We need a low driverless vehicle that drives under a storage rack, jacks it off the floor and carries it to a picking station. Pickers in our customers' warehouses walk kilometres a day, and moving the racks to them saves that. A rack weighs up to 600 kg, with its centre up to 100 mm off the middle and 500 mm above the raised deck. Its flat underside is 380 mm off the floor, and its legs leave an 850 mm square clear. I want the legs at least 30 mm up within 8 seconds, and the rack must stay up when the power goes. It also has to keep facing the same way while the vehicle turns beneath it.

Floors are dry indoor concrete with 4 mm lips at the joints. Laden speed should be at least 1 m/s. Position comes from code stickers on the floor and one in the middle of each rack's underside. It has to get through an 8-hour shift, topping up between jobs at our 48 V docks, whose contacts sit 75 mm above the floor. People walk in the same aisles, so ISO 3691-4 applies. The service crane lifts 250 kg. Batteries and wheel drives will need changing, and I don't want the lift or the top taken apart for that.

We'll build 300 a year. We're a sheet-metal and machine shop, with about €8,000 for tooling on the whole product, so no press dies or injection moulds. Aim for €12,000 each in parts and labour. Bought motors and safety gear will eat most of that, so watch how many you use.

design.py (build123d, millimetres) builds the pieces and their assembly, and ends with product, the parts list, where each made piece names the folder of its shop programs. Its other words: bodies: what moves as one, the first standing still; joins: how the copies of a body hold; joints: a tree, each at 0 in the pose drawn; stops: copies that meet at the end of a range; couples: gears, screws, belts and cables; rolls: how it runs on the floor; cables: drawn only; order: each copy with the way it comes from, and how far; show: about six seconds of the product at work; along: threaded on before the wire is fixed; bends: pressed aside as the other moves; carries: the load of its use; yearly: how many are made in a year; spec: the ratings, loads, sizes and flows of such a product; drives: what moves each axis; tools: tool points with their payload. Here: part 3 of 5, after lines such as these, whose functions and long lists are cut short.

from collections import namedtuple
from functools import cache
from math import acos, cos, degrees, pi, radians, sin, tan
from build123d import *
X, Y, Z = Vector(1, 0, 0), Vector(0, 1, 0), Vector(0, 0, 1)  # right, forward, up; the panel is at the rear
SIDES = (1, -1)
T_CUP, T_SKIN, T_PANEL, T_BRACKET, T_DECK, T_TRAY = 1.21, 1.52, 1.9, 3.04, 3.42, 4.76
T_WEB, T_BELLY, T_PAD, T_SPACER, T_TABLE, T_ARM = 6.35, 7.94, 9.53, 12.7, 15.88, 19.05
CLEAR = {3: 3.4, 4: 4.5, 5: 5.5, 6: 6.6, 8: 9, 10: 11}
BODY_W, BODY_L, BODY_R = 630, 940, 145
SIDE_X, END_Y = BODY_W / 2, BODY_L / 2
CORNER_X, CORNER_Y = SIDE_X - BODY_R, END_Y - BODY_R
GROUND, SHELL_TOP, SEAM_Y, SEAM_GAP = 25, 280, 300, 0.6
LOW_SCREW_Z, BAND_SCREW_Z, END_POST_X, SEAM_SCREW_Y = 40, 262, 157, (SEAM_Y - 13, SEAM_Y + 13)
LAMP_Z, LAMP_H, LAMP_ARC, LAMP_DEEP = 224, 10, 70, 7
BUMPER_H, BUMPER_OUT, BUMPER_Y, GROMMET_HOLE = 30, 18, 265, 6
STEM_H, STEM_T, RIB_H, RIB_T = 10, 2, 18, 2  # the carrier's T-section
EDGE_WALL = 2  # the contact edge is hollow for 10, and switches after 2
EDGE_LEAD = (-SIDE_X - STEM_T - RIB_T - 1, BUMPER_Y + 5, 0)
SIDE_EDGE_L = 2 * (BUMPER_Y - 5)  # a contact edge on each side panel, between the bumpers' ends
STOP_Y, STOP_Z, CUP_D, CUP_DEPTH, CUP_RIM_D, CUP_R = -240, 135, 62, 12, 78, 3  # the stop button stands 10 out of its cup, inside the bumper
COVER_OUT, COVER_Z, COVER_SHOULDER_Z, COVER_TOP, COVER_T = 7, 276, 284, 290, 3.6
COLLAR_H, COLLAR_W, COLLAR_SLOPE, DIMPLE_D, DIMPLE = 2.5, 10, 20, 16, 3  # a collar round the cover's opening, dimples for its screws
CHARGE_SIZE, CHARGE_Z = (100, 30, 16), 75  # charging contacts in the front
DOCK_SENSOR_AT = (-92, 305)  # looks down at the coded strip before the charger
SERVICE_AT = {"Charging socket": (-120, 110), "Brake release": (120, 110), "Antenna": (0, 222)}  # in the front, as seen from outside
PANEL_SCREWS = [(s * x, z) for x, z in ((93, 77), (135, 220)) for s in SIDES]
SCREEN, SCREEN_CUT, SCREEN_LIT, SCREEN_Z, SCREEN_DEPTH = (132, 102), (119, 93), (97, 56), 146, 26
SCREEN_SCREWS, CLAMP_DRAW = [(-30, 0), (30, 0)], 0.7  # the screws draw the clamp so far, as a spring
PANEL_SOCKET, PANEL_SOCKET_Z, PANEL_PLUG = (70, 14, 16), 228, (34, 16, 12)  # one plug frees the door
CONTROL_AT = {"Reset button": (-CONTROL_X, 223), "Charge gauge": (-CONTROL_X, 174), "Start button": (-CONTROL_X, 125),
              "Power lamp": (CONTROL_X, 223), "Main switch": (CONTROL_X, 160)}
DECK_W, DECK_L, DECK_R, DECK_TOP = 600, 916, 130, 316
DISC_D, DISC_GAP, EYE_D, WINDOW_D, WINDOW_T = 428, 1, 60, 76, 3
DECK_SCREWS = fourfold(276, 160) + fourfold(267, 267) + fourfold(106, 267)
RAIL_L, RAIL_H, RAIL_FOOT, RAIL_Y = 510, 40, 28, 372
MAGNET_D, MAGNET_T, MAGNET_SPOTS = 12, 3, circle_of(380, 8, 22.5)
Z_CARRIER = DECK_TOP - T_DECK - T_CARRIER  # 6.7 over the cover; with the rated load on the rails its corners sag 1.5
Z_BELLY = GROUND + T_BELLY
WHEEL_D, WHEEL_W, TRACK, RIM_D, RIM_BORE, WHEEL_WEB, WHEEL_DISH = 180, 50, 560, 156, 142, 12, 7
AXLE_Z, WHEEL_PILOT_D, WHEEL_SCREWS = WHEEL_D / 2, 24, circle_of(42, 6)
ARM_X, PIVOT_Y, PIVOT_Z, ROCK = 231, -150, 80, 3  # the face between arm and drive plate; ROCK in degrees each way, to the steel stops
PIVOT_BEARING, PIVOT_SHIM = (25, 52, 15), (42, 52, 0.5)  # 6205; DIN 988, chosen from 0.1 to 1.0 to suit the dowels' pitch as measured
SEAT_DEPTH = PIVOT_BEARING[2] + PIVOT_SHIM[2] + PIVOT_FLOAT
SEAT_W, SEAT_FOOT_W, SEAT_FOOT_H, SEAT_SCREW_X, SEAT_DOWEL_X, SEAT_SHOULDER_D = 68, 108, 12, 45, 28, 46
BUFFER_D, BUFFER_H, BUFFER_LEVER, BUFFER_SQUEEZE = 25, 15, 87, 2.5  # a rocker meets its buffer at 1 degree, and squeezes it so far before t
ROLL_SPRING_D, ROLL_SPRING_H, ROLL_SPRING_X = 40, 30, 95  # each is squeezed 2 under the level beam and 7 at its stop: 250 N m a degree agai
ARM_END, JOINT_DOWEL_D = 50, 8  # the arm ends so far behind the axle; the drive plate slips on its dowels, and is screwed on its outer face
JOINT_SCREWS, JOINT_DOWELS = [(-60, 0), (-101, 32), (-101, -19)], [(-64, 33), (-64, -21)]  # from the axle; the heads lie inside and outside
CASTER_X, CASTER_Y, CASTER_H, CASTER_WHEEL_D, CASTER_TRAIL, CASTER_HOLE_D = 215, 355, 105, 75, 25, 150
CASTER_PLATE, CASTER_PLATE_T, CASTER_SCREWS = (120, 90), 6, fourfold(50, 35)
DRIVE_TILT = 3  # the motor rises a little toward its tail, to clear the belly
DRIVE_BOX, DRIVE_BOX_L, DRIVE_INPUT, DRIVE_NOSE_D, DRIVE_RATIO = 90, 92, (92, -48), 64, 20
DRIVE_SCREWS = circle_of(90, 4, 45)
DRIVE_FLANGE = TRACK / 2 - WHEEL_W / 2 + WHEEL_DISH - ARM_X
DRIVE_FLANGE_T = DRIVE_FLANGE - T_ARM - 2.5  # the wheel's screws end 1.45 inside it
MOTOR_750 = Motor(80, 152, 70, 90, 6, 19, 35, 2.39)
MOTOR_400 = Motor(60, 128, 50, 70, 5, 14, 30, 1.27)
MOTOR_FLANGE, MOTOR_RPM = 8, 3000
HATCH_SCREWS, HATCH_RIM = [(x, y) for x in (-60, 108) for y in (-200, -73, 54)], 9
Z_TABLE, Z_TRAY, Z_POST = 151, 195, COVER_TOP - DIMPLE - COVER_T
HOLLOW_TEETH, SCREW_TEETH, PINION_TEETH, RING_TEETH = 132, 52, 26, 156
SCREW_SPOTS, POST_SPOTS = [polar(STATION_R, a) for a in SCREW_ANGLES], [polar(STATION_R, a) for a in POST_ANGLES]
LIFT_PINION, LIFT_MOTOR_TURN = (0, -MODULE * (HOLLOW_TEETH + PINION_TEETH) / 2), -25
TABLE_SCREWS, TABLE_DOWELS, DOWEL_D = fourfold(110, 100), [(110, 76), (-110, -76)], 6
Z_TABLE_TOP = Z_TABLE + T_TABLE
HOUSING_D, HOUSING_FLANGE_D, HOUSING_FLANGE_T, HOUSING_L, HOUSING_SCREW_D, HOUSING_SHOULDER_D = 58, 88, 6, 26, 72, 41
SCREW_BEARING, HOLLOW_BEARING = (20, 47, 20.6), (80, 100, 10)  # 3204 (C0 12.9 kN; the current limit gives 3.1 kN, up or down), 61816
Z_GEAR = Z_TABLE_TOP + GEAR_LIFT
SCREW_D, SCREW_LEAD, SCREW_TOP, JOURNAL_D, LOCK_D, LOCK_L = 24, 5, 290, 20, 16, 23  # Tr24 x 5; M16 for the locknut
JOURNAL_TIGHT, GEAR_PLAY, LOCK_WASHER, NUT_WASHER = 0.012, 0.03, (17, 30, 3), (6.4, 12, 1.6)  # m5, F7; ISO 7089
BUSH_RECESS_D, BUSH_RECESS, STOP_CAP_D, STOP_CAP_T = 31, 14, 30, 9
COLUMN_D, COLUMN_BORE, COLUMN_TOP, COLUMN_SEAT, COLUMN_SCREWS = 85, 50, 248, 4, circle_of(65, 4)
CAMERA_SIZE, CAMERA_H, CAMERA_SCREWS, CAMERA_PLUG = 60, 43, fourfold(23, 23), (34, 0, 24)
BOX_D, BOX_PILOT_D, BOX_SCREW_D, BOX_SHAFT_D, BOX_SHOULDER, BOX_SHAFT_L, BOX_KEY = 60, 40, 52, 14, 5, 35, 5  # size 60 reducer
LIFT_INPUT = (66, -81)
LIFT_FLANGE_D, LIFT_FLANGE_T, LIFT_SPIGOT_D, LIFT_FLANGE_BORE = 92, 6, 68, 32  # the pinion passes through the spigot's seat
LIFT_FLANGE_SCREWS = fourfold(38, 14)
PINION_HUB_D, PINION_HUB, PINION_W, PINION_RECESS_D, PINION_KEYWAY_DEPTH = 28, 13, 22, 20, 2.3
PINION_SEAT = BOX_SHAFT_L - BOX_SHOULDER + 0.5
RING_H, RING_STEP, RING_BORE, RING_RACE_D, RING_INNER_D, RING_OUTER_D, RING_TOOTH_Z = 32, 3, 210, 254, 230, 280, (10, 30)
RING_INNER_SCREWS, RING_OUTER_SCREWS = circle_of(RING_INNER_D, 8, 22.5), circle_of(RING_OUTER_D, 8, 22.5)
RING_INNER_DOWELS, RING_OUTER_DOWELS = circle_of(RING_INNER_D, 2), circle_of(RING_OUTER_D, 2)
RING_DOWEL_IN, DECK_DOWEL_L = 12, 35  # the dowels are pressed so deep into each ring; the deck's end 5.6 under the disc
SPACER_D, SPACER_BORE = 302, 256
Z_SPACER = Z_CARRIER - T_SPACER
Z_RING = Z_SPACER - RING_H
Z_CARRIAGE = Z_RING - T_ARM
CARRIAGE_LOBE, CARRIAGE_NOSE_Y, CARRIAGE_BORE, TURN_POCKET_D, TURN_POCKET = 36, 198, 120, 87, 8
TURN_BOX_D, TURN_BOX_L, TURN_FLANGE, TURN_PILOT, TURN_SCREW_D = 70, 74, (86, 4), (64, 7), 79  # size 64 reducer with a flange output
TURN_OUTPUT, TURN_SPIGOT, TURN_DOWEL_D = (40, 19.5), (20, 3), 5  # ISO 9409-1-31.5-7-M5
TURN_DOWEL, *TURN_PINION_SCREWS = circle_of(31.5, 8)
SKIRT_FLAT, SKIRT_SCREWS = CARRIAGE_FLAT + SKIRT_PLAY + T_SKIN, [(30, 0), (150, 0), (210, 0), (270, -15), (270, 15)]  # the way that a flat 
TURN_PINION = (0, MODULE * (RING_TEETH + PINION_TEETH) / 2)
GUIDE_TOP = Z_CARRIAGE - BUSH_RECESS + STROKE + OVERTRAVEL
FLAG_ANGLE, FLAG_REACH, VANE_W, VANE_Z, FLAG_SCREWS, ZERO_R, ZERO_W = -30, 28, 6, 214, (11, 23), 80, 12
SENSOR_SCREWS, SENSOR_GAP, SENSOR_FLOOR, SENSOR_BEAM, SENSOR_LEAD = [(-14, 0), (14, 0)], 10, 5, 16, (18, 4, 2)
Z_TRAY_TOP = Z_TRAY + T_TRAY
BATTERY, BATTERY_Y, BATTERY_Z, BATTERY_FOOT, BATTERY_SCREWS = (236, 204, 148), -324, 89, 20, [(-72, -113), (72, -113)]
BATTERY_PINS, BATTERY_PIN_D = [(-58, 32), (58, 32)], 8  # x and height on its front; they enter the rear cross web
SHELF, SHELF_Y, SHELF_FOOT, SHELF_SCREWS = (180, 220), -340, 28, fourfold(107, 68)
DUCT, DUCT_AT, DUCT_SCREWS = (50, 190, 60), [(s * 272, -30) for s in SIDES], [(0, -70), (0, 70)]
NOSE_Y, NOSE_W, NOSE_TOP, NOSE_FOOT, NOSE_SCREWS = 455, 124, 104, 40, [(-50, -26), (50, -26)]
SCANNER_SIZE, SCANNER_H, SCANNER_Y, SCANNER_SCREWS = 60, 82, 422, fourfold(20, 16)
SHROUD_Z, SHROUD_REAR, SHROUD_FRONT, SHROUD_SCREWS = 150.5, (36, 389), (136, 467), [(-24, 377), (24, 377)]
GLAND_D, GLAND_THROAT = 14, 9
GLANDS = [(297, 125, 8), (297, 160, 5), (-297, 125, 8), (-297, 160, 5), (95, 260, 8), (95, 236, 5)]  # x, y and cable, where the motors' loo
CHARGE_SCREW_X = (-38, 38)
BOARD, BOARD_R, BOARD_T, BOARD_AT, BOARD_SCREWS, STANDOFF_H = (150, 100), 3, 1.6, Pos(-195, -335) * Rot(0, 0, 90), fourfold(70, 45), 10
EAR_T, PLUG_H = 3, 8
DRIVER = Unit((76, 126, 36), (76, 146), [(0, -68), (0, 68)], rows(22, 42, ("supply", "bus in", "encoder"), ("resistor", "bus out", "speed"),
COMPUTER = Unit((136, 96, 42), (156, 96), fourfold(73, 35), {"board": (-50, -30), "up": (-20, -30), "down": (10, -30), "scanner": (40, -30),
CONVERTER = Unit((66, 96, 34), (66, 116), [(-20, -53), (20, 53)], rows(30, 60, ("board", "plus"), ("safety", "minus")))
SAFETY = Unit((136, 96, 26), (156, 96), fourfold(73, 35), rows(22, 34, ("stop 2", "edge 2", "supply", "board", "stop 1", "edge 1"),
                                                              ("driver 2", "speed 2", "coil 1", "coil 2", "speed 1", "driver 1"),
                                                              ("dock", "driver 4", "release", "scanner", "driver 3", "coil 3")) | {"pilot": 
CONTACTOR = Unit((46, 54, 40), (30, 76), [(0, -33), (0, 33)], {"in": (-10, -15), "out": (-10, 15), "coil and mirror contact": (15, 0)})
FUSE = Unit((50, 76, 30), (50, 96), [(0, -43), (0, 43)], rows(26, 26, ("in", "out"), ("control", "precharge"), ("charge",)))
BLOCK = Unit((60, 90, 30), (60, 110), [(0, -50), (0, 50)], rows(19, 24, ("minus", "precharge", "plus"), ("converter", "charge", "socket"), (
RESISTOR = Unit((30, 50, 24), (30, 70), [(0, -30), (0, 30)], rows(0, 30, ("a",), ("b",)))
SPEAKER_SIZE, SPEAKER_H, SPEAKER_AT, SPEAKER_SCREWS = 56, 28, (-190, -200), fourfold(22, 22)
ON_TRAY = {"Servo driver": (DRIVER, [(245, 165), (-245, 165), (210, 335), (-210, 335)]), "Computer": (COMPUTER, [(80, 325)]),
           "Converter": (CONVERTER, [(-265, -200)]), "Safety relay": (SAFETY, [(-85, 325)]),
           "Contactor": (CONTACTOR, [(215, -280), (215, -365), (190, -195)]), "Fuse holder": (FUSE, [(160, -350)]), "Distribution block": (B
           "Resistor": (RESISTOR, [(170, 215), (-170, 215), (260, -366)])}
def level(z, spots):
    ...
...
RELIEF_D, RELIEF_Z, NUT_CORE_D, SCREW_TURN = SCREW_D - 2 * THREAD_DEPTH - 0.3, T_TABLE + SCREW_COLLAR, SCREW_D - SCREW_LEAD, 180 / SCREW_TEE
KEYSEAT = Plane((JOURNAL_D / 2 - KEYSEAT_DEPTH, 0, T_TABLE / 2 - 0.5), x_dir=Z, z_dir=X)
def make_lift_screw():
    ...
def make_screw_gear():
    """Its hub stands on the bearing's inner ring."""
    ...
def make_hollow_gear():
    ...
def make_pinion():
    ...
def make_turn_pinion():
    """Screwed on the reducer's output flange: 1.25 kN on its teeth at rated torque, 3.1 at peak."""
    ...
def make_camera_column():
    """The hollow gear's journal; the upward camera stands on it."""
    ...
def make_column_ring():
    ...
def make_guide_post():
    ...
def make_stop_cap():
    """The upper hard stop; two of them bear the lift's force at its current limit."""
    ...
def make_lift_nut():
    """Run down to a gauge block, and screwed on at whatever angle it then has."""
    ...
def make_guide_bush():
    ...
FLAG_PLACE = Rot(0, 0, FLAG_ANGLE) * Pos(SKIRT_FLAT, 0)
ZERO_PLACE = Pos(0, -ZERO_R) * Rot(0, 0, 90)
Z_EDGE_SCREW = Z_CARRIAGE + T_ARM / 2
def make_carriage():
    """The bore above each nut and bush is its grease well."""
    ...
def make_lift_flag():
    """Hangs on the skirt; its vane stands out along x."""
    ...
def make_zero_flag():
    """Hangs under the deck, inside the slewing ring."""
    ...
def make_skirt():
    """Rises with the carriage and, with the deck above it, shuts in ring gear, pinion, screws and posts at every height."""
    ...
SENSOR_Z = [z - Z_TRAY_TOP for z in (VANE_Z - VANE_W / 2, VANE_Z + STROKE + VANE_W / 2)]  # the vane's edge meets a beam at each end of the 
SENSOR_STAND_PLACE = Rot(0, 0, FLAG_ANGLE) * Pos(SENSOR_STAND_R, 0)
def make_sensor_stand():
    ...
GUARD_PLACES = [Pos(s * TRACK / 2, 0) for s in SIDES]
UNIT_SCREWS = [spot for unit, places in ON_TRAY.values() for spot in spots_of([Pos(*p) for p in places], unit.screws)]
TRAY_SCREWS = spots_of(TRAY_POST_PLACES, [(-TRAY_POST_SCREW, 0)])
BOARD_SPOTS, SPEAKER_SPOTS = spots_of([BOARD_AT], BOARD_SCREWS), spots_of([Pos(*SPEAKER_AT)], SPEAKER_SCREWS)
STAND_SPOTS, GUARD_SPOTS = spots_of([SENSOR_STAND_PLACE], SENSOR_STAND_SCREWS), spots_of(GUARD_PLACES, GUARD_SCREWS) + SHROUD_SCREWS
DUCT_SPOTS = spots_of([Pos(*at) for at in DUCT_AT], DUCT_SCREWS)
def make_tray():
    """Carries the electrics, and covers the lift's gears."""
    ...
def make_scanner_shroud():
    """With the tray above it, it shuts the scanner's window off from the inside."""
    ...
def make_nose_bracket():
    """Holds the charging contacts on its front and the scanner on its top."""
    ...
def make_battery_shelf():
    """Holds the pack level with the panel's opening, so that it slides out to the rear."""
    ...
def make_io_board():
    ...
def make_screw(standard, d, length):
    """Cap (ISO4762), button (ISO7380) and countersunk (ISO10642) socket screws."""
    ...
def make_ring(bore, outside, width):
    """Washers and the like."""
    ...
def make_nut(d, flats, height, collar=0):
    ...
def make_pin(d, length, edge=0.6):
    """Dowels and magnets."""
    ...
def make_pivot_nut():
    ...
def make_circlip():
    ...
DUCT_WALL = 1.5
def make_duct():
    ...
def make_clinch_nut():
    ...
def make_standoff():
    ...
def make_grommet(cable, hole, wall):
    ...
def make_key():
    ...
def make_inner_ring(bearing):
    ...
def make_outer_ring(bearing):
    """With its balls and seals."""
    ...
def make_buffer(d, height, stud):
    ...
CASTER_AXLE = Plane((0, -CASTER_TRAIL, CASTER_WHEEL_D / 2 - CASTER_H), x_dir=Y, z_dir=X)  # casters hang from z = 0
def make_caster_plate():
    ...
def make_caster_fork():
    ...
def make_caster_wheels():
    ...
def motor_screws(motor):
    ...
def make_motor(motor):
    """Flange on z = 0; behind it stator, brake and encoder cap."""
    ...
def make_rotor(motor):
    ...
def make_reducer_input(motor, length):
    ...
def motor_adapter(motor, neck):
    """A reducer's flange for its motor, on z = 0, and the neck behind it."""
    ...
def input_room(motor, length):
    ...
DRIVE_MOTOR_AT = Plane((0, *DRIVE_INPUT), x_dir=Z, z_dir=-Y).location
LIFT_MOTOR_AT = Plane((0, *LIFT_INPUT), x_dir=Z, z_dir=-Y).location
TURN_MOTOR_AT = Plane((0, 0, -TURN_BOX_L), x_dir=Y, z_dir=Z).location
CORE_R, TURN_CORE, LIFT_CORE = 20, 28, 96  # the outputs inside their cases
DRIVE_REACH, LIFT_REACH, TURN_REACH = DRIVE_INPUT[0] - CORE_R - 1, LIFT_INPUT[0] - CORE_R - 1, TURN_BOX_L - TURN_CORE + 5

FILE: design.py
def make_drive_reducer():
    with BuildPart() as case:
        with BuildSketch():
            RectangleRounded(DRIVE_BOX, DRIVE_BOX, 6)
        extrude(amount=-DRIVE_BOX_L)
        Cylinder(DRIVE_NOSE_D / 2 - 0.01, T_ARM + 2, align=LOW)
        add(DRIVE_MOTOR_AT * motor_adapter(MOTOR_750, DRIVE_INPUT[0] - DRIVE_BOX / 2 + 1))
        add(DRIVE_MOTOR_AT * input_room(MOTOR_750, DRIVE_REACH), mode=Mode.SUBTRACT)
        revolve(section([(0, -80.05), (CORE_R + 0.05, -80.05), (CORE_R + 0.05, -20.05), (26.05, -20.05), (26.05, -9.95), (CORE_R + 0.05, -9.95), (CORE_R + 0.05, 30), (0, 30)]), Axis.Z, mode=Mode.SUBTRACT)
        drill(down("plain", 0, DRIVE_SCREWS, 8, 16))
    return case.part


def make_drive_output():
    with BuildPart() as flange:
        revolve(section([(0, -80), (CORE_R, -80), (CORE_R, -20), (26, -20), (26, -10), (CORE_R, -10), (CORE_R, DRIVE_FLANGE - DRIVE_FLANGE_T), (29, DRIVE_FLANGE - DRIVE_FLANGE_T), (29, DRIVE_FLANGE, 0.5),
                         (WHEEL_PILOT_D / 2 - 0.01, DRIVE_FLANGE), (WHEEL_PILOT_D / 2 - 0.01, DRIVE_FLANGE + 8, 1), (0, DRIVE_FLANGE + 8)]), Axis.Z)
        drill(down("plain", DRIVE_FLANGE, WHEEL_SCREWS, 8, DRIVE_FLANGE_T))
    return flange.part


def shaft_section(play=0):
    return [(0, -LIFT_CORE - play), (CORE_R + play, -LIFT_CORE - play), (CORE_R + play, -6 + play), (8.5 + play, -6 + play), (8.5 + play, BOX_SHOULDER)]


def make_lift_reducer():
    with BuildPart() as case:
        with Locations((0, 0, LIFT_INPUT[1])):
            Box(BOX_D + 2, BOX_D + 2, BOX_D + 2)
        Cylinder(BOX_D / 2, -LIFT_INPUT[1] - BOX_D / 2, align=HIGH)
        Cylinder(BOX_PILOT_D / 2 - 0.01, 3, align=LOW)
        drill(down("plain", 0, BOX_SCREWS, 5, 11))
        revolve(section([*shaft_section(0.05), (0, BOX_SHOULDER)]), Axis.Z, mode=Mode.SUBTRACT)
        add(LIFT_MOTOR_AT * motor_adapter(MOTOR_400, LIFT_INPUT[0] - BOX_D / 2))
        add(LIFT_MOTOR_AT * input_room(MOTOR_400, LIFT_REACH), mode=Mode.SUBTRACT)
    return case.part


def make_lift_output():
    with BuildPart() as shaft:
        revolve(section([*shaft_section(), (BOX_SHAFT_D / 2, BOX_SHOULDER), (BOX_SHAFT_D / 2, BOX_SHAFT_L, 0.5), (0, BOX_SHAFT_L)]), Axis.Z)
        with Locations((0, 0, BOX_SHAFT_L - 3)):  # its key
            Box(BOX_SHAFT_D / 2 + 2, BOX_KEY, 24, align=(Align.MIN, Align.CENTER, Align.MAX))
        drill(down("plain", BOX_SHAFT_L, [(0, 0)], 5, 13), up("plain", -LIFT_CORE, [(0, 0)], 11, 6))
    return shaft.part


def flange_section(play=0):
    r = TURN_OUTPUT[0] / 2 + play
    return [(0, -TURN_CORE - play), (r, -TURN_CORE - play), (r, -14 - play), (r + 6, -14 - play), (r + 6, play), (r, play), (r, TURN_OUTPUT[1], 0.5), (0, TURN_OUTPUT[1])]


def make_turn_reducer():
    with BuildPart() as case:
        Cylinder(TURN_BOX_D / 2, TURN_BOX_L - 16, align=HIGH)
        Cylinder(TURN_FLANGE[0] / 2, TURN_FLANGE[1], align=HIGH)
        Cylinder(TURN_PILOT[0] / 2 - 0.01, TURN_PILOT[1], align=LOW)
        drill(down("plain", 0, TURN_SCREWS, CLEAR[4], TURN_FLANGE[1]))
        revolve(section(flange_section(0.05)), Axis.Z, mode=Mode.SUBTRACT)
        add(TURN_MOTOR_AT * motor_adapter(MOTOR_400, 18))
        add(TURN_MOTOR_AT * input_room(MOTOR_400, TURN_REACH), mode=Mode.SUBTRACT)
    return case.part


def make_turn_output():
    face = TURN_OUTPUT[1]
    with BuildPart() as flange:
        revolve(section(flange_section()), Axis.Z)
        drill(down("plain", face, [(0, 0)], TURN_SPIGOT[0], TURN_SPIGOT[1] + 1), down("plain", face, TURN_PINION_SCREWS, 5, 10), down("plain", face, [TURN_DOWEL], TURN_DOWEL_D, 6),
              up("plain", -TURN_CORE, [(0, 0)], 11, 6))
    return flange.part


def race(play):
    """The slewing ring's raceway, as the line between its two rings."""
    r, z = RING_RACE_D / 2 + play, RING_H / 2
    return [(r, z - 5), (r + 4, z), (r, z + 5)]


def make_slewing_inner():
    top = RING_H - RING_STEP
    with BuildPart() as ring:
        revolve(section([(RING_BORE / 2, 0, 1), (RING_RACE_D / 2, 0, 1), *race(0), (RING_RACE_D / 2, top), (RING_BORE / 2, top, 1)]), Axis.Z)
        drill(down("plain", top, RING_INNER_SCREWS, CLEAR[8], top), down("plain", top, RING_INNER_SCREWS, 14, 9), down("plain", top, RING_INNER_DOWELS, DOWEL_D, top))
    return ring.part


def make_slewing_outer():
    low, high = RING_TOOTH_Z
    with BuildPart() as ring:
        with Locations((0, 0, RING_STEP)):
            Cylinder(SPACER_D / 2, RING_H - RING_STEP, align=LOW)
        extrude(Pos(0, 0, low) * gear_plan(RING_TEETH), high - low)
        revolve(section([(0, 0), (RING_RACE_D / 2 + 0.05, 0), *race(0.05), (RING_RACE_D / 2 + 0.05, RING_H), (0, RING_H)]), Axis.Z, mode=Mode.SUBTRACT)
        drill(down("plain", RING_H, RING_OUTER_SCREWS, 8, 18), down("plain", RING_H, RING_OUTER_DOWELS, DOWEL_D, RING_DOWEL_IN))
    return ring.part


def make_unit(unit, fins=0, fuse_side=0):
    """A case on its base plate, with its plugs; four fuse carriers pull out of one side."""
    w, l, h = unit.size
    with BuildPart() as case:
        Box(*unit.base, EAR_T, align=LOW)
        with BuildSketch():
            RectangleRounded(w, l, 3)
        extrude(amount=h)
        if fins:
            with Locations((0, 0, h / 2 + EAR_T)):
                with GridLocations(w, (l - 20) / (fins - 1), 2, fins):
                    Box(8, 4, h, mode=Mode.SUBTRACT)
        with Locations(level(h, unit.plugs.values())):
            Box(12, 14, PLUG_H, align=LOW)
        if fuse_side:
            with Locations((fuse_side * w / 2, 0, h - 9)):
                with GridLocations(0, 17, 1, 4):
                    Box(8, 12, 12)
        drill(down("plain", EAR_T, unit.screws, CLEAR[4], EAR_T))
    return case.part


BATTERY_PLUGS = {name: ((x, -BATTERY[1] / 2 - 10, z), X * (x / abs(x))) for name, x, z in (("plus", 40, 116), ("minus", 40, 134), ("charge", 40, 98), ("bus", -40, 125))}


def make_battery():
    """Pins in front; plugs, grip and foot on its rear face."""
    w, l, h = BATTERY
    with BuildPart() as pack:
        with BuildSketch(Plane.XZ):
            RectangleRounded(w, h, 6, align=(Align.CENTER, Align.MIN))
        extrude(amount=l / 2, both=True)
        with Locations((0, -l / 2)):
            Box(SHELF[0] - 10, 2 * BATTERY_FOOT, EAR_T, align=LOW)
        with Locations((0, -l / 2, h / 2)):
            Box(110, 36, 26, mode=Mode.SUBTRACT)
        for (x, y, z), way in BATTERY_PLUGS.values():
            with Locations((x - 14 * way.X, y + 1, z)):
                Box(28, 18, 16)
        for x, z in BATTERY_PINS:
            add(Plane((x, l / 2 - 2, z), z_dir=Y).location * make_pin(BATTERY_PIN_D, 16, 2))
        drill(down("plain", EAR_T, BATTERY_SCREWS, CLEAR[6], EAR_T))
    return pack.part


def make_camera():
    """Looks along +z, with a ring of lamps round its lens."""
    with BuildPart() as camera:
        with BuildSketch():
            RectangleRounded(CAMERA_SIZE, CAMERA_SIZE, 6)
        extrude(amount=CAMERA_H)
        drill(down("plain", CAMERA_H, [(0, 0)], 44, 2), down("plain", CAMERA_H, [(0, 0)], 16, 5),
              down("plain", CAMERA_H, CAMERA_SCREWS, CLEAR[4], CAMERA_H), down("plain", CAMERA_H, CAMERA_SCREWS, 8, CAMERA_H - 32))
        with Locations((0, 0, CAMERA_H - 2)):
            with PolarLocations(16, 8):
                Cylinder(2.5, 1.5, align=LOW)
        with Locations(Plane(CAMERA_PLUG, z_dir=X)):
            Cylinder(6, 4, align=HIGH)
    return camera.part


def make_scanner():
    with BuildPart() as scanner:
        with BuildSketch():
            RectangleRounded(SCANNER_SIZE, SCANNER_SIZE, 8)
        extrude(amount=46)
        revolve(section([(0, 46), (28, 46), (24, SCANNER_H, 3), (0, SCANNER_H)]), Axis.Z)
        drill(up("plain", 0, SCANNER_SCREWS, 4, 7))
    return scanner.part


def make_charging_plate():
    w, h, t = CHARGE_SIZE
    with BuildPart() as plate:
        with BuildSketch():
            RectangleRounded(w, h, 3)
        extrude(amount=t - 1)
        with Locations([(s * w / 4, 0) for s in SIDES]):  # two copper bars
            Box(0.4 * w, 0.6 * h, t, align=LOW)
        drill(up("plain", 0, [(x, 0) for x in CHARGE_SCREW_X], 5, 9))
    return plate.part


def make_slot_sensor():
    with BuildPart() as sensor:
        Box(2 * SENSOR_LEAD[0], 12, EAR_T, align=LOW)
        Box(SENSOR_GAP + 10, 12, SENSOR_FLOOR, align=LOW)
        with Locations([(s * (SENSOR_GAP + 5) / 2, 0) for s in SIDES]):
            Box(5, 7, SENSOR_BEAM + 3, align=LOW)
        drill(down("plain", EAR_T, SENSOR_SCREWS, CLEAR[3], EAR_T))
    return sensor.part


def make_speaker():
    with BuildPart() as speaker:
        with BuildSketch():
            RectangleRounded(SPEAKER_SIZE, SPEAKER_SIZE, 5)
        extrude(amount=EAR_T)
        revolve(section([(0, 0), (25, 0), (25, 5), (15, 16), (15, SPEAKER_H, 1), (0, SPEAKER_H)]), Axis.Z)
        Cone(21, 6, 9, align=LOW, mode=Mode.SUBTRACT)
        drill(down("plain", EAR_T, SPEAKER_SCREWS, CLEAR[4], EAR_T))
    return speaker.part


# Panel parts lie with the panel's outer face on z = 0.
BARREL_D, BARREL_L, SONAR_D = 22, 30, 18


def barrel(head, d=BARREL_D, length=BARREL_L):
    """A threaded barrel behind the panel, and the section of its head in front."""
    with BuildPart() as switch:
        revolve(section([(0, -length), (d / 2, -length, 1), (d / 2, 0), *head]), Axis.Z)
    return switch.part


def make_button():
    return barrel([(12.5, 0), (12.5, 2.5, 1), (9, 2.5), (9, 1.5), (8.5, 1.5), (8.5, 3, 0.5), (0, 3)])


def make_power_lamp():
    return barrel([(12.5, 0), (12.5, 2.5, 1), (10, 2.5), (8, 4.5), (0, 5.5)])


def make_stop_button():
    return barrel([(15, 0), (15, 6, 1), (10, 6), (10, 11), (20, 12), (20, 18, 2), (12, 21), (0, 22)])


def make_sonar():
    return barrel([(11, 0), (11, 2, 0.8), (7.5, 2), (7.5, 1), (0, 1)], SONAR_D)


def make_dock_sensor():
    return barrel([(11, 0), (11, 2, 0.8), (0, 2)], SONAR_D)


def make_charge_gauge():
    with BuildPart() as gauge:
        add(barrel([(0, 0)]))
        with BuildSketch():
            RectangleRounded(42, 24, 2)
        extrude(amount=3)
    return gauge.part


def make_main_switch():
    with BuildPart() as switch:
        add(barrel([(15, 0), (15, 4, 1), (11, 4), (11, 7, 1), (0, 7)]))
        with BuildSketch(Plane.XY.offset(6)):
            SlotOverall(30, 8, rotation=90)
        extrude(amount=7)  # it stays inside the bumper
    return switch.part


PLUG_NOSE = (28, 8, 8)  # the panel plug's keyed nose, inside its socket

def make_panel_socket():
    """Stuck on the door's back, with its mouth on y = 0; the door's leads end in its two ends."""
    with BuildPart() as socket:
        Box(*PANEL_SOCKET, align=(Align.CENTER, Align.MIN, Align.MAX))
        with Locations((0, 0, -PANEL_PLUG[2] / 2)):
            Box(*PLUG_NOSE, align=(Align.CENTER, Align.MIN, Align.CENTER), mode=Mode.SUBTRACT)
    return socket.part


def make_panel_plug():
    with BuildPart() as plug:
        with Locations((0, 0, -PANEL_PLUG[2] / 2)):
            Box(PANEL_PLUG[0], PANEL_PLUG[1], PANEL_PLUG[2] - 1, align=(Align.CENTER, Align.MAX, Align.CENTER))
            Box(*PLUG_NOSE, align=(Align.CENTER, Align.MIN, Align.CENTER))
    return plug.part


def make_charging_socket():
    """With its cap on."""
    return barrel([(14, 0), (14, 3), (12, 3), (12, 10, 1.5), (0, 10)])


def make_antenna():
    """A flat radome outside the steel shell, and inside the bumper."""
    return barrel([(20, 0), (20, 7), (16, 12), (0, 12)])


def make_brake_release():
    with BuildPart() as switch:
        add(barrel([(14, 0), (14, 4, 1), (8, 4), (8, 6, 0.5), (0, 6)]))
        with Locations((0, 0, 6)):
            Box(2, 9, 5, align=HIGH, mode=Mode.SUBTRACT)
    return switch.part


def make_screen():
    with BuildPart() as screen:
        with BuildSketch():
            RectangleRounded(*SCREEN, 4)
        extrude(amount=5)
        chamfer(screen.edges().group_by(Axis.Z)[-1], 1.5)
        with Locations((0, 0, 5)):
            Box(SCREEN_LIT[0] + 18, SCREEN_LIT[1] + 20, 0.6, align=HIGH, mode=Mode.SUBTRACT)
            Box(*SCREEN_LIT, 2, align=HIGH, mode=Mode.SUBTRACT)
        Box(SCREEN_CUT[0] - 1, SCREEN_CUT[1] - 1, SCREEN_DEPTH, align=HIGH)
        drill(up("plain", -SCREEN_DEPTH, SCREEN_SCREWS, 4, 8))
    return screen.part


def make_screen_glass():
    with BuildPart() as glass:
        Box(*SCREEN_LIT, 1.2, align=LOW)
    return glass.part


LAMP_BACK = BODY_R - T_SKIN - 0.1
LAMP_LEAD = (LAMP_BACK - LAMP_DEEP, 0, 0)


def make_corner_lamp():
    """About its corner's axis, with its middle on +x: a lens in the shell's slot and a body behind it."""
    with BuildPart() as lamp:
        for arc, r0, r1, h in ((LAMP_ARC + 6, LAMP_BACK - LAMP_DEEP, LAMP_BACK, LAMP_H + 8), (LAMP_ARC - 1.5, LAMP_BACK, BODY_R + 0.5, LAMP_H - 0.4)):
            revolve(Rot(0, 0, -arc / 2) * section([(r0, -h / 2), (r1, -h / 2), (r1, h / 2), (r0, h / 2)]), Axis.Z, arc)
    return lamp.part


def edge_profile(slot=()):
    """A hollow rubber section with a switching lining; slot: the upper corners of a slot in its back."""
    h = BUMPER_H / 2
    half = [*slot, (0, h), (BUMPER_OUT - 3, h - 1, 8)]
    hollow = [(STEM_T + RIB_T + 1.5, h - EDGE_WALL - 0.5, 1), (BUMPER_OUT - 3 - 0.8 * EDGE_WALL, h - 1 - EDGE_WALL, 8 - EDGE_WALL)]
    both_halves = lambda upper, nose: outline([*upper, nose, *[(c[0], -c[1], *c[2:]) for c in reversed(upper)]])
    with BuildSketch() as profile:
        add(both_halves(half, (BUMPER_OUT, 0, 20)))
        add(both_halves(hollow, (BUMPER_OUT - EDGE_WALL, 0, 20 - EDGE_WALL)), mode=Mode.SUBTRACT)
    return profile.sketch


def make_side_edge():
    """Straight and flat-backed, along x, with its back on z = 0."""
    profile = Plane((0, 0, 0), x_dir=Z, z_dir=-X).location * edge_profile()
    with BuildPart() as edge:
        extrude(profile, SIDE_EDGE_L / 2, both=True)
    return edge.part


def make_contact_edge():
    """It has a T-slot in its back for the carrier."""
    rib, slot = STEM_T + RIB_T + 0.2, STEM_H / 2 + 0.2
    profile = edge_profile([(rib, RIB_H / 2 + 0.2), (STEM_T, RIB_H / 2 + 0.2), (STEM_T, slot), (0, slot)])
    with BuildPart() as edge:
        add(round_the_end(profile, BUMPER_Y))
        mirror(about=Plane.YZ)
    return edge.part


# ================================================================ where each copy stands, and what it moves with
PLACES, BODIES, SCREWS = {}, {"frame": []}, {}


def place(name, spots, body="frame"):
    for spot in spots if isinstance(spots, list) else [spots]:
        PLACES.setdefault(name, []).append(spot)
        BODIES.setdefault(body, []).append(f"{name}-{len(PLACES[name])}")


def fasten(name, standard, d, length, spots, body="frame"):
    """Screws without a locknut go in with medium threadlocker."""
    SCREWS[name] = (standard, d, length)
    place(name, [spot * Pos(0, 0, -0.1) if standard == SUNK else spot for spot in spots], body)


def on(base, z, spots):
    return [base * Pos(x, y, z) for x, y in spots]


def under(base, z, spots):
    return [spot * FLIP for spot in on(base, z, spots)]


def facing(point, way):
    return Plane(point, z_dir=way).location


CAP, BUTTON, SUNK = "ISO4762", "ISO7380", "ISO10642"
HERE, FLIP, HALF_TURN = Pos(0, 0, 0), Rot(180, 0, 0), Rot(0, 0, 180)
HANDS, ENDS = ("right", "left"), (HERE, HALF_TURN)

# frame
place("Belly plate", Pos(0, 0, GROUND))
for name, spots in (("Long web", LONG_WEBS), ("Cross web", CROSS_WEBS), ("Outrigger", OUTRIGGERS), ("Side post", SIDE_POSTS), ("End post", END_POSTS), ("Tray post", TRAY_POST_PLACES)):
    place(name, spots)
place("Buffer", on(HERE, Z_BELLY, BUFFER_SPOTS))
place("Roll spring", on(HERE, Z_BELLY, ROLL_SPRING_SPOTS))
place("Seat dowel", on(HERE, GROUND, SEAT_DOWELS))
place("Hatch cover", Pos(0, 0, GROUND - T_SKIN))
fasten("Hatch screw", BUTTON, 4, 8, under(HERE, GROUND - T_SKIN, HATCH_SCREWS))
place("Dock sensor", under(HERE, GROUND, [DOCK_SENSOR_AT]))
place("Dock sensor nut", on(HERE, Z_BELLY, [DOCK_SENSOR_AT]))


def place_motor(name, motor, at, case_body, rotor_body):
    place(f"{name} motor", at, case_body)
    place(f"{name} rotor", at, rotor_body)
    place(f"{name} reducer input", at, rotor_body)
    fasten(f"{name} motor screw", CAP, motor.screw, 20, under(at, -MOTOR_FLANGE, motor_screws(motor)), case_body)


# rockers and beam
ROCKERS = [f"{hand} rocker" for hand in HANDS] + ["beam"]
PLATES = [Plane(pivot.position, x_dir=Y, z_dir=X).location for pivot in PIVOTS[:2]] + [PIVOTS[2]]
DRIVES = [Pos(s * ARM_X, 0, AXLE_Z) * Rot(DRIVE_TILT, 0, 0) * Rot(0, s * 90, 0) for s in SIDES]
for pivot, at, body, plate in zip(PIVOTS, PLATES, ROCKERS, ("Rocker arm", "Rocker arm", "Front beam")):
    place(plate, at * Pos(0, 0, -T_ARM / 2), body)
    place("Pivot pin", pivot, body)
    place("Pivot nut", pivot * Pos(0, 0, -T_ARM / 2) * FLIP, body)
place("Bearing seat", SEATS)
for k, seat in enumerate(SEATS):
    place("Pivot inner ring", seat * Pos(0, 0, T_ARM - PIVOT_BEARING[2]), ROCKERS[k // 2])
    place("Pivot outer ring", seat * Pos(0, 0, T_ARM - PIVOT_BEARING[2]))
    place("Pivot shim", seat * Pos(0, 0, T_ARM - SEAT_DEPTH))
fasten("Seat screw", CAP, 8, 20, on(HERE, Z_BELLY + SEAT_FOOT_H, SEAT_SCREWS))
for s, at, hand in zip(SIDES, DRIVES, HANDS):
    place("Drive plate", Plane((s * (ARM_X + T_ARM / 2), 0, AXLE_Z), x_dir=Y, z_dir=X).location * Pos(0, 0, -T_ARM / 2), f"{hand} rocker")
    place("Drive plate dowel", [facing((s * (ARM_X - 12), y, AXLE_Z + z), X * s) for y, z in JOINT_DOWELS], f"{hand} rocker")
    fasten("Drive plate screw", CAP, 10, 35, [facing((s * (ARM_X + T_ARM), y, AXLE_Z + z), X * s) for y, z in JOINT_SCREWS], f"{hand} rocker")
    place("Drive reducer", at, f"{hand} rocker")
    place("Drive reducer output", at, f"{hand} wheel")
    place_motor("Drive", MOTOR_750, at * DRIVE_MOTOR_AT, f"{hand} rocker", f"{hand} rotor")
    fasten("Drive reducer screw", CAP, 8, 30, on(at, T_ARM, DRIVE_SCREWS), f"{hand} rocker")
    for name in ("Wheel hub", "Tyre"):
        place(name, at * Pos(0, 0, DRIVE_FLANGE - WHEEL_DISH), f"{hand} wheel")
    fasten("Wheel screw", CAP, 8, 20, on(at, DRIVE_FLANGE + WHEEL_WEB, WHEEL_SCREWS), f"{hand} wheel")
CASTERS = on(HERE, CASTER_H, CASTER_SPOTS)
CASTER_BODIES = [*ROCKERS, "beam"]
for k, (at, body) in enumerate(zip(CASTERS, CASTER_BODIES), 1):
    place("Caster pad", at, body)
    place("Caster plate", at, body)
    place("Caster fork", at, f"caster fork {k}")
    place("Caster wheels", at * CASTER_AXLE.location, f"caster wheels {k}")
    fasten("Caster screw", CAP, 8, 16, under(at, -CASTER_PLATE_T, CASTER_SCREWS), body)

# lift
TABLE, TABLE_TOP, GEARS = Pos(0, 0, Z_TABLE), Pos(0, 0, Z_TABLE_TOP), Pos(0, 0, Z_GEAR)
place("Lift table", TABLE)
place("Table dowel", on(TABLE, -T_WEB, TABLE_DOWELS))
fasten("Table screw", CAP, 6, 25, on(TABLE_TOP, 0, TABLE_SCREWS))
for k, station in enumerate(SCREW_STATIONS, 1):
    body, turned = f"screw {k}", GEARS * station * Rot(0, 0, SCREW_TURN)
    place("Bearing housing", TABLE_TOP * station)
    fasten("Housing screw", SUNK, 5, 20, on(TABLE_TOP * station, HOUSING_FLANGE_T, HOUSING_SCREWS))
    place("Lift screw", turned, body)
    place("Screw gear", turned, body)
    place("Gear key", turned * KEYSEAT.location, body)
    bearing = TABLE_TOP * station * Pos(0, 0, -SCREW_BEARING[2])
    place("Screw inner ring", bearing, body)
    place("Screw outer ring", bearing)
    place("Circlip", TABLE_TOP * station)
    place("Locknut washer", bearing * FLIP, body)
    place("Locknut", bearing * Pos(0, 0, -LOCK_WASHER[2]) * FLIP, body)
place("Camera column", TABLE_TOP)
place("Column ring", TABLE_TOP)
fasten("Column screw", SUNK, 5, 20, under(TABLE, 0, COLUMN_SCREWS))
place("Hollow gear inner ring", GEARS)
place("Hollow gear outer ring", GEARS, "hollow gear")
place("Hollow gear", GEARS, "hollow gear")
place("Guide post", on(TABLE_TOP, 0, POST_SPOTS))
fasten("Guide screw", SUNK, 10, 25, under(TABLE, 0, POST_SPOTS))
PINION_WASHER = (6.4, 18, 1.6)  # ISO 7093
place("Stop cap", on(HERE, GUIDE_TOP, POST_SPOTS))
fasten("Stop screw", SUNK, 10, 25, on(HERE, GUIDE_TOP + STOP_CAP_T, POST_SPOTS))
LIFT_BOX, TURN_BOX = TABLE * LIFT_PLACE, Pos(*TURN_PINION, Z_CARRIAGE + TURN_POCKET)
for name, box, motor_at, body in (("Lift", LIFT_BOX, LIFT_MOTOR_AT, "frame"), ("Turn", TURN_BOX, TURN_MOTOR_AT, "carriage")):
    place(f"{name} reducer", box, body)
    place(f"{name} reducer output", Pos(box.position), f"{name.lower()} pinion")
    place_motor(name, MOTOR_400, box * motor_at, body, f"{name.lower()} rotor")
LIFT_SHOULDER, TURN_FACE = Pos(*LIFT_PINION, Z_TABLE + BOX_SHOULDER), TURN_BOX * Pos(0, 0, TURN_OUTPUT[1])
place("Pinion", LIFT_SHOULDER, "lift pinion")
place("Pinion washer", LIFT_SHOULDER * Pos(0, 0, PINION_SEAT), "lift pinion")
fasten("Pinion screw", CAP, 5, 12, [LIFT_SHOULDER * Pos(0, 0, PINION_SEAT + PINION_WASHER[2])], "lift pinion")
place("Turn pinion", TURN_FACE, "turn pinion")
place("Pinion dowel", on(TURN_FACE, -6, [TURN_DOWEL]), "turn pinion")
fasten("Turn pinion screw", CAP, 5, 30, on(TURN_FACE, PINION_W, TURN_PINION_SCREWS), "turn pinion")
place("Lift flange", LIFT_BOX)
fasten("Lift reducer screw", SUNK, 5, 25, on(LIFT_BOX, T_TABLE, BOX_SCREWS))
fasten("Lift flange screw", CAP, 5, 20, under(LIFT_BOX, -LIFT_FLANGE_T, LIFT_FLANGE_SCREWS))
CAMERAS = [TABLE * HALF_TURN * FLIP, Pos(0, 0, COLUMN_TOP)]
place("Code camera", CAMERAS)
fasten("Camera screw", CAP, 4, 40, [spot for camera in CAMERAS for spot in on(camera, 32, CAMERA_SCREWS)])

# carriage
CARRIAGE, RING = Pos(0, 0, Z_CARRIAGE), Pos(0, 0, Z_RING)
place("Carriage", CARRIAGE, "carriage")
place("Lift nut", [CARRIAGE * station for station in SCREW_STATIONS], "carriage")
place("Guide bush", [CARRIAGE * station for station in POST_STATIONS], "carriage")
place("Nut washer", on(RING, 0, spots_of(SCREW_STATIONS + POST_STATIONS, NUT_SCREWS)), "carriage")
fasten("Nut screw", CAP, 6, 30, on(RING, NUT_WASHER[2], spots_of(SCREW_STATIONS + POST_STATIONS, NUT_SCREWS)), "carriage")
fasten("Turn reducer screw", CAP, 4, 14, under(TURN_BOX, -TURN_FLANGE[1], TURN_SCREWS), "carriage")
place("Slewing inner ring", RING, "carriage")
place("Ring dowel", on(RING, -RING_DOWEL_IN, RING_INNER_DOWELS), "carriage")
fasten("Ring screw", CAP, 8, 35, on(RING, RING_H - RING_STEP - 9, RING_INNER_SCREWS), "carriage")
place("Skirt", HERE, "carriage")
fasten("Skirt screw", BUTTON, 4, 10, [Rot(0, 0, angle) * facing((SKIRT_FLAT, y, Z_EDGE_SCREW), X) for angle, y in SKIRT_SCREWS], "carriage")
place("Lift flag", FLAG_PLACE, "carriage")
fasten("Flag screw", BUTTON, 3, 8, [FLAG_PLACE * facing((T_SKIN, y, Z_EDGE_SCREW), X) for y in FLAG_SCREWS], "carriage")
STAND = Pos(0, 0, Z_TRAY_TOP) * SENSOR_STAND_PLACE
for at, body in ((RING * ZERO_PLACE, "carriage"), *[(STAND * Plane((0, 0, z), x_dir=-Y, z_dir=-X).location, "frame") for z in SENSOR_Z]):
    place("Slot sensor", at, body)
    fasten("Sensor screw", CAP, 3, 8, on(at, EAR_T, SENSOR_SCREWS), body)

# deck
DECK, ZERO_FLAG = Pos(0, 0, DECK_TOP - T_DECK), Pos(0, 0, Z_CARRIER) * ZERO_PLACE
RAILS = [end * Pos(0, RAIL_Y, DECK_TOP) for end in ENDS]
for name, spots in (("Slewing outer ring", RING), ("Deck spacer", Pos(0, 0, Z_SPACER)), ("Deck carrier", Pos(0, 0, Z_CARRIER)), ("Deck plate", DECK), ("Disc", DECK),
                    ("Window", DECK * Pos(0, 0, -WINDOW_T)), ("Rail", RAILS), ("Magnet", on(DECK, -MAGNET_T, MAGNET_SPOTS)), ("Zero flag", ZERO_FLAG),
                    ("Deck dowel", on(HERE, Z_SPACER - RING_DOWEL_IN, RING_OUTER_DOWELS))):
    place(name, spots, "deck")
fasten("Carrier screw", SUNK, 8, 45, on(DECK, 0, RING_OUTER_SCREWS), "deck")
fasten("Deck screw", SUNK, 4, 12, on(DECK, T_DECK, DECK_SCREWS), "deck")
fasten("Rail screw", CAP, 6, 20, on(HERE, DECK_TOP + T_DECK, RAIL_SCREWS), "deck")
fasten("Flag screw", BUTTON, 3, 8, under(ZERO_FLAG, -T_SKIN, [(x, 0) for x in FLAG_SCREWS]), "deck")

# electrics
TRAY_TOP, NOSE, SHELF_AT, PACK = Pos(0, 0, Z_TRAY_TOP), Pos(0, NOSE_Y, Z_BELLY), Pos(0, SHELF_Y, Z_BELLY), Pos(0, BATTERY_Y, BATTERY_Z)
place("Tray", Pos(0, 0, Z_TRAY))
fasten("Tray screw", BUTTON, 5, 10, on(TRAY_TOP, 0, TRAY_SCREWS))
for name, (unit, spots) in ON_TRAY.items():
    place(name, on(TRAY_TOP, 0, spots))
place("Speaker", TRAY_TOP * Pos(*SPEAKER_AT))
place("Sensor stand", STAND)
fasten("Unit screw", CAP, 4, 8, on(TRAY_TOP, EAR_T, UNIT_SCREWS + SPEAKER_SPOTS) + on(TRAY_TOP, T_BRACKET, STAND_SPOTS))
place("Standoff", on(TRAY_TOP, 0, BOARD_SPOTS))
place("IO board", TRAY_TOP * BOARD_AT * Pos(0, 0, STANDOFF_H))
fasten("Board screw", CAP, 3, 6, on(TRAY_TOP, STANDOFF_H + BOARD_T, BOARD_SPOTS))
place("Wheel guard", [Pos(0, 0, Z_TRAY) * at for at in GUARD_PLACES])
fasten("Guard screw", BUTTON, 4, 6, under(HERE, Z_TRAY - T_SKIN, GUARD_SPOTS))
place("Wiring duct", on(TRAY_TOP, 0, DUCT_AT))
fasten("Duct screw", BUTTON, 4, 6, on(TRAY_TOP, DUCT_WALL, DUCT_SPOTS))
place("Scanner shroud", Pos(0, 0, SHROUD_Z))
for x, y, d in GLANDS:
    place("Motor cable grommet" if d == 8 else "Encoder cable grommet", Pos(x, y, Z_TRAY))
place("Battery shelf", SHELF_AT)
place("Battery", PACK)
fasten("Battery screw", CAP, 6, 10, on(PACK, EAR_T, BATTERY_SCREWS))
place("Nose bracket", NOSE)
fasten("Foot screw", CAP, 6, 10, on(SHELF_AT, T_BRACKET, SHELF_SCREWS) + on(NOSE, T_BRACKET, NOSE_SCREWS))
SCANNER, CONTACTS = Pos(0, SCANNER_Y, NOSE_TOP), Plane((0, NOSE_Y, CHARGE_Z), x_dir=X, z_dir=Y).location
place("Laser scanner", SCANNER)
fasten("Scanner screw", CAP, 4, 8, under(SCANNER, -T_BRACKET, SCANNER_SCREWS))
place("Charging plate", CONTACTS)
fasten("Contact screw", CAP, 5, 10, under(CONTACTS, -T_BRACKET, [(x, 0) for x in CHARGE_SCREW_X]))

# shell
SIDE_WALLS = [end * Plane.YZ.offset(SIDE_X).location for end in ENDS]
PANEL = REAR.location * Pos(0, 0, T_PANEL)
place("Rear shell", HERE)
place("Front shell", HALF_TURN)
place("End band", list(ENDS))
place("Side panel", [wall * Pos(0, 0, -T_SKIN) for wall in SIDE_WALLS])
place("Side band", SIDE_WALLS)
place("Side edge", [wall * Pos(0, LOW_SCREW_Z) for wall in SIDE_WALLS])
for end in ENDS:
    sonar = end * REAR.location * Pos(0, BAND_SCREW_Z)
    place("Sonar", sonar * Pos(0, 0, T_SKIN))
    place("Sonar nut", sonar * Pos(0, 0, -T_SKIN) * FLIP)
    for s in SIDES:
        place("Corner lamp", end * Pos(s * CORNER_X, -CORNER_Y, LAMP_Z) * Rot(0, 0, -90 + s * 45))
        fasten("Corner screw", BUTTON, 5, 12, [end * facing(corner_spot(s, T_SKIN + 0.08, BAND_SCREW_Z), corner_way(s))])
        place("Corner nut", end * facing(corner_spot(s, -T_SKIN - 0.05, BAND_SCREW_Z), -corner_way(s)))
    place("Bumper carrier", end * HALF_TURN * Pos(0, 0, LOW_SCREW_Z))
    place("Contact edge", end * HALF_TURN * Pos(0, 0, LOW_SCREW_Z))
    for name, head, z, out, length in (("Band screw", BUTTON, BAND_SCREW_Z, T_SKIN, 10), ("Bumper screw", SUNK, LOW_SCREW_Z, STEM_T + RIB_T, 12)):
        fasten(name, head, 5, length, [end * facing((s * END_POST_X, -END_Y - out, z), -Y) for s in SIDES]
               + [end * facing((s * (SIDE_X + out), -y, z), X * s) for s in SIDES for y in SEAM_SCREW_Y])
for wall in SIDE_WALLS:
    cup = wall * Pos(STOP_Y, STOP_Z, T_CUP - CUP_DEPTH)
    place("Grommet", wall * Pos(-EDGE_LEAD[1], LOW_SCREW_Z, -T_SKIN))
    place("Stop cup", cup)
    place("Stop button", cup)
    place("Switch nut", cup * Pos(0, 0, -T_CUP) * FLIP)
place("Control panel", REAR.location)
place("Clinch nut", under(REAR.location, -T_SKIN, PANEL_SCREWS))
fasten("Panel screw", BUTTON, 4, 8, on(PANEL, 0, PANEL_SCREWS))
for name, spot in CONTROL_AT.items():
    place(name, PANEL * Pos(*spot))
    place("Switch nut", REAR.location * Pos(*spot) * FLIP)
for name in ("Panel socket", "Panel plug"):
    place(name, REAR.location * Pos(0, PANEL_SOCKET_Z - PANEL_SOCKET[1] / 2))
for name, spot in SERVICE_AT.items():
    place(name, HALF_TURN * REAR.location * Pos(*spot))
    place("Switch nut", HALF_TURN * REAR.location * Pos(*spot, -T_SKIN) * FLIP)
SCREEN_AT = PANEL * Pos(0, SCREEN_Z)
place("Touch screen", SCREEN_AT)
place("Screen glass", SCREEN_AT * Pos(0, 0, 3))
place("Screen clamp", SCREEN_AT * Pos(0, 0, -SCREEN_DEPTH - CLAMP_DRAW))
fasten("Clamp screw", BUTTON, 4, 8, under(SCREEN_AT, -SCREEN_DEPTH - CLAMP_DRAW - T_SKIN, SCREEN_SCREWS))
place("Upper cover", HERE)
fasten("Cover screw", BUTTON, 5, 10, on(HERE, COVER_TOP - DIMPLE, COVER_SCREWS))


def copies(name, shape=None):
    shape = shape or make_screw(*SCREWS[name])
    return [spot * shape for spot in PLACES[name]]


if __name__ == "__main__":
    assembly = Compound(children=[
        *copies("Belly plate", make_belly_plate()),  # Belly plate
        *copies("Long web", make_long_web()),  # Long web
        *copies("Cross web", make_cross_web()),  # Cross web
        *copies("Outrigger", make_outrigger()),  # Outrigger
        *copies("Side post", make_side_post()),  # Side post
        *copies("End post", make_end_post()),  # End post
        *copies("Tray post", make_tray_post()),  # Tray post
        *copies("Hatch cover", make_hatch_cover()),  # Hatch cover
        *copies("Rocker arm", make_rocker_arm()),  # Rocker arm
        *copies("Drive plate", make_drive_plate()),  # Drive plate
        *copies("Front beam", make_front_beam()),  # Front beam
        *copies("Caster pad", make_caster_pad()),  # Caster pad
        *copies("Pivot pin", make_pivot_pin()),  # Pivot pin
        *copies("Bearing seat", make_bearing_seat()),  # Bearing seat
        *copies("Wheel hub", make_wheel_hub()),  # Wheel hub
        *copies("Tyre", make_tyre()),  # Tyre
        *copies("Wheel guard", make_wheel_guard()),  # Wheel guard
        *copies("Lift table", make_lift_table()),  # Lift table
        *copies("Lift flange", make_lift_flange()),  # Lift flange
        *copies("Bearing housing", make_bearing_housing()),  # Bearing housing
        *copies("Lift screw", make_lift_screw()),  # Lift screw
        *copies("Screw gear", make_screw_gear()),  # Screw gear
        *copies("Hollow gear", make_hollow_gear()),  # Hollow gear
        *copies("Pinion", make_pinion()),  # Pinion
        *copies("Turn pinion", make_turn_pinion()),  # Turn pinion
        *copies("Camera column", make_camera_column()),  # Camera column
        *copies("Column ring", make_column_ring()),  # Column ring
        *copies("Guide post", make_guide_post()),  # Guide post
        *copies("Stop cap", make_stop_cap()),  # Stop cap
        *copies("Guide bush", make_guide_bush()),  # Guide bush
        *copies("Lift nut", make_lift_nut()),  # Lift nut
        *copies("Carriage", make_carriage()),  # Carriage
        *copies("Skirt", make_skirt()),  # Skirt
        *copies("Lift flag", make_lift_flag()),  # Lift flag
        *copies("Zero flag", make_zero_flag()),  # Zero flag
        *copies("Sensor stand", make_sensor_stand()),  # Sensor stand
        *copies("Deck spacer", make_deck_spacer()),  # Deck spacer
        *copies("Deck carrier", make_deck_carrier()),  # Deck carrier
        *copies("Deck plate", make_deck_plate()),  # Deck plate
        *copies("Disc", make_disc()),  # Disc
        *copies("Window", make_window()),  # Window
        *copies("Rail", make_rail()),  # Rail
        *copies("Tray", make_tray()),  # Tray
        *copies("Scanner shroud", make_scanner_shroud()),  # Scanner shroud
        *copies("Nose bracket", make_nose_bracket()),  # Nose bracket
        *copies("Battery shelf", make_battery_shelf()),  # Battery shelf
        *copies("IO board", make_io_board()),  # IO board
        *copies("Rear shell", make_rear_shell()),  # Rear shell
        *copies("Front shell", make_front_shell()),  # Front shell
        *copies("End band", make_end_band()),  # End band
        *copies("Side panel", make_side_panel()),  # Side panel
        *copies("Side band", make_side_band()),  # Side band
        *copies("Stop cup", make_stop_cup()),  # Stop cup
        *copies("Bumper carrier", make_bumper_carrier()),  # Bumper carrier
        *copies("Control panel", make_control_panel()),  # Control panel
        *copies("Screen clamp", make_screen_clamp()),  # Screen clamp
        *copies("Upper cover", make_upper_cover()),  # Upper cover
        *copies("Buffer", make_buffer(BUFFER_D, BUFFER_H, 6)),  # Buffer

        *copies("Roll spring", make_buffer(ROLL_SPRING_D, ROLL_SPRING_H, 8)),  # Roll spring
        *copies("Pivot inner ring", make_inner_ring(PIVOT_BEARING)),  # Pivot inner ring
        *copies("Pivot outer ring", make_outer_ring(PIVOT_BEARING)),  # Pivot outer ring
        *copies("Pivot shim", make_ring(*PIVOT_SHIM)),  # Pivot shim
        *copies("Screw inner ring", make_inner_ring(SCREW_BEARING)),  # Screw inner ring
        *copies("Screw outer ring", make_outer_ring(SCREW_BEARING)),  # Screw outer ring
        *copies("Hollow gear inner ring", make_inner_ring(HOLLOW_BEARING)),  # Hollow gear inner ring
        *copies("Hollow gear outer ring", make_outer_ring(HOLLOW_BEARING)),  # Hollow gear outer ring
        *copies("Slewing inner ring", make_slewing_inner()),  # Slewing inner ring
        *copies("Slewing outer ring", make_slewing_outer()),  # Slewing outer ring
        *copies("Caster plate", make_caster_plate()),  # Caster plate
        *copies("Caster fork", make_caster_fork()),  # Caster fork
        *copies("Caster wheels", make_caster_wheels()),  # Caster wheels
        *copies("Drive motor", make_motor(MOTOR_750)),  # Drive motor
        *copies("Drive rotor", make_rotor(MOTOR_750)),  # Drive rotor
        *copies("Drive reducer", make_drive_reducer()),  # Drive reducer
        *copies("Drive reducer input", make_reducer_input(MOTOR_750, DRIVE_REACH)),  # Drive reducer input
        *copies("Drive reducer output", make_drive_output()),  # Drive reducer output
        *copies("Lift motor", make_motor(MOTOR_400)),  # Lift motor
        *copies("Lift rotor", make_rotor(MOTOR_400)),  # Lift rotor
        *copies("Lift reducer", make_lift_reducer()),  # Lift reducer
        *copies("Lift reducer input", make_reducer_input(MOTOR_400, LIFT_REACH)),  # Lift reducer input
        *copies("Lift reducer output", make_lift_output()),  # Lift reducer output
        *copies("Turn motor", make_motor(MOTOR_400)),  # Turn motor
        *copies("Turn rotor", make_rotor(MOTOR_400)),  # Turn rotor
        *copies("Turn reducer", make_turn_reducer()),  # Turn reducer
        *copies("Turn reducer input", make_reducer_input(MOTOR_400, TURN_REACH)),  # Turn reducer input
        *copies("Turn reducer output", make_turn_output()),  # Turn reducer output
        *copies("Battery", make_battery()),  # Battery
        *copies("Servo driver", make_unit(DRIVER, fins=12)),  # Servo driver
        *copies("Computer", make_unit(COMPUTER, fins=6)),  # Computer
        *copies("Converter", make_unit(CONVERTER, fins=9)),  # Converter
        *copies("Safety relay", make_unit(SAFETY)),  # Safety relay
        *copies("Contactor", make_unit(CONTACTOR)),  # Contactor
        *copies("Fuse holder", make_unit(FUSE, fuse_side=-1)),  # Fuse holder
        *copies("Distribution block", make_unit(BLOCK, fuse_side=1)),  # Distribution block
        *copies("Resistor", make_unit(RESISTOR, fins=4)),  # Resistor
        *copies("Wiring duct", make_duct()),  # Wiring duct
        *copies("Speaker", make_speaker()),  # Speaker
        *copies("Code camera", make_camera()),  # Code camera
        *copies("Laser scanner", make_scanner()),  # Laser scanner
        *copies("Charging plate", make_charging_plate()),  # Charging plate
        *copies("Slot sensor", make_slot_sensor()),  # Slot sensor
        *copies("Sonar", make_sonar()),  # Sonar
        *copies("Dock sensor", make_dock_sensor()),  # Dock sensor
        *copies("Corner lamp", make_corner_lamp()),  # Corner lamp
        *copies("Contact edge", make_contact_edge()),  # Contact edge
        *copies("Side edge", make_side_edge()),  # Side edge
        *copies("Stop button", make_stop_button()),  # Stop button
        *copies("Reset button", make_button()),  # Reset button
        *copies("Start button", make_button()),  # Start button
        *copies("Power lamp", make_power_lamp()),  # Power lamp
        *copies("Charge gauge", make_charge_gauge()),  # Charge gauge
        *copies("Main switch", make_main_switch()),  # Main switch
        *copies("Panel socket", make_panel_socket()),  # Panel socket
        *copies("Panel plug", make_panel_plug()),  # Panel plug
        *copies("Charging socket", make_charging_socket()),  # Charging socket
        *copies("Brake release", make_brake_release()),  # Brake release
        *copies("Antenna", make_antenna()),  # Antenna
        *copies("Touch screen", make_screen()),  # Touch screen
        *copies("Screen glass", make_screen_glass()),  # Screen glass
        *copies("Switch nut", make_nut(BARREL_D, 26, 4)),  # Switch nut
        *copies("Sonar nut", make_nut(SONAR_D, 24, 4)),  # Sonar nut
        *copies("Dock sensor nut", make_nut(SONAR_D, 24, 4)),  # Dock sensor nut
        *copies("Locknut", make_nut(LOCK_D, 24, 14.8, collar=4.8)),  # Locknut
        *copies("Locknut washer", make_ring(*LOCK_WASHER)),  # Locknut washer
        *copies("Nut washer", make_ring(*NUT_WASHER)),  # Nut washer
        *copies("Pivot nut", make_pivot_nut()),  # Pivot nut
        *copies("Circlip", make_circlip()),  # Circlip
        *copies("Corner nut", make_nut(5, 8, 4.7, collar=1.5)),  # Corner nut
        *copies("Clinch nut", make_clinch_nut()),  # Clinch nut
        *copies("Grommet", make_grommet(3, GROMMET_HOLE, T_SKIN)),  # Grommet
        *copies("Motor cable grommet", make_grommet(8, GLAND_D, T_TRAY)),  # Motor cable grommet
        *copies("Encoder cable grommet", make_grommet(5, GLAND_D, T_TRAY)),  # Encoder cable grommet
        *copies("Standoff", make_standoff()),  # Standoff
        *copies("Gear key", make_key()),  # Gear key
        *copies("Pinion washer", make_ring(*PINION_WASHER)),  # Pinion washer
        *copies("Table dowel", make_pin(DOWEL_D, 20)),  # Table dowel
        *copies("Seat dowel", make_pin(DOWEL_D, 16)),  # Seat dowel
        *copies("Drive plate dowel", make_pin(JOINT_DOWEL_D, 24, 0.8)),  # Drive plate dowel
        *copies("Pinion dowel", make_pin(TURN_DOWEL_D, 12, 0.5)),  # Pinion dowel
        *copies("Ring dowel", make_pin(DOWEL_D, 2 * RING_DOWEL_IN)),  # Ring dowel
        *copies("Deck dowel", make_pin(DOWEL_D, DECK_DOWEL_L)),  # Deck dowel
        *copies("Magnet", make_pin(MAGNET_D, MAGNET_T, 0.2)),  # Magnet
        *copies("Seat screw"),  # Seat screw
        *copies("Hatch screw"),  # Hatch screw
        *copies("Drive plate screw"),  # Drive plate screw
        *copies("Drive motor screw"),  # Drive motor screw
        *copies("Drive reducer screw"),  # Drive reducer screw
        *copies("Wheel screw"),  # Wheel screw
        *copies("Caster screw"),  # Caster screw
        *copies("Table screw"),  # Table screw
        *copies("Housing screw"),  # Housing screw
        *copies("Column screw"),  # Column screw
        *copies("Guide screw"),  # Guide screw
        *copies("Stop screw"),  # Stop screw
        *copies("Lift motor screw"),  # Lift motor screw
        *copies("Pinion screw"),  # Pinion screw
        *copies("Turn pinion screw"),  # Turn pinion screw
        *copies("Turn motor screw"),  # Turn motor screw
        *copies("Lift reducer screw"),  # Lift reducer screw
        *copies("Lift flange screw"),  # Lift flange screw
        *copies("Camera screw"),  # Camera screw
        *copies("Nut screw"),  # Nut screw
        *copies("Turn reducer screw"),  # Turn reducer screw
        *copies("Ring screw"),  # Ring screw
        *copies("Flag screw"),  # Flag screw
        *copies("Skirt screw"),  # Skirt screw
        *copies("Sensor screw"),  # Sensor screw
        *copies("Carrier screw"),  # Carrier screw
        *copies("Deck screw"),  # Deck screw
        *copies("Rail screw"),  # Rail screw
        *copies("Tray screw"),  # Tray screw
        *copies("Unit screw"),  # Unit screw
        *copies("Board screw"),  # Board screw
        *copies("Guard screw"),  # Guard screw
        *copies("Duct screw"),  # Duct screw
        *copies("Battery screw"),  # Battery screw
        *copies("Foot screw"),  # Foot screw
        *copies("Scanner screw"),  # Scanner screw
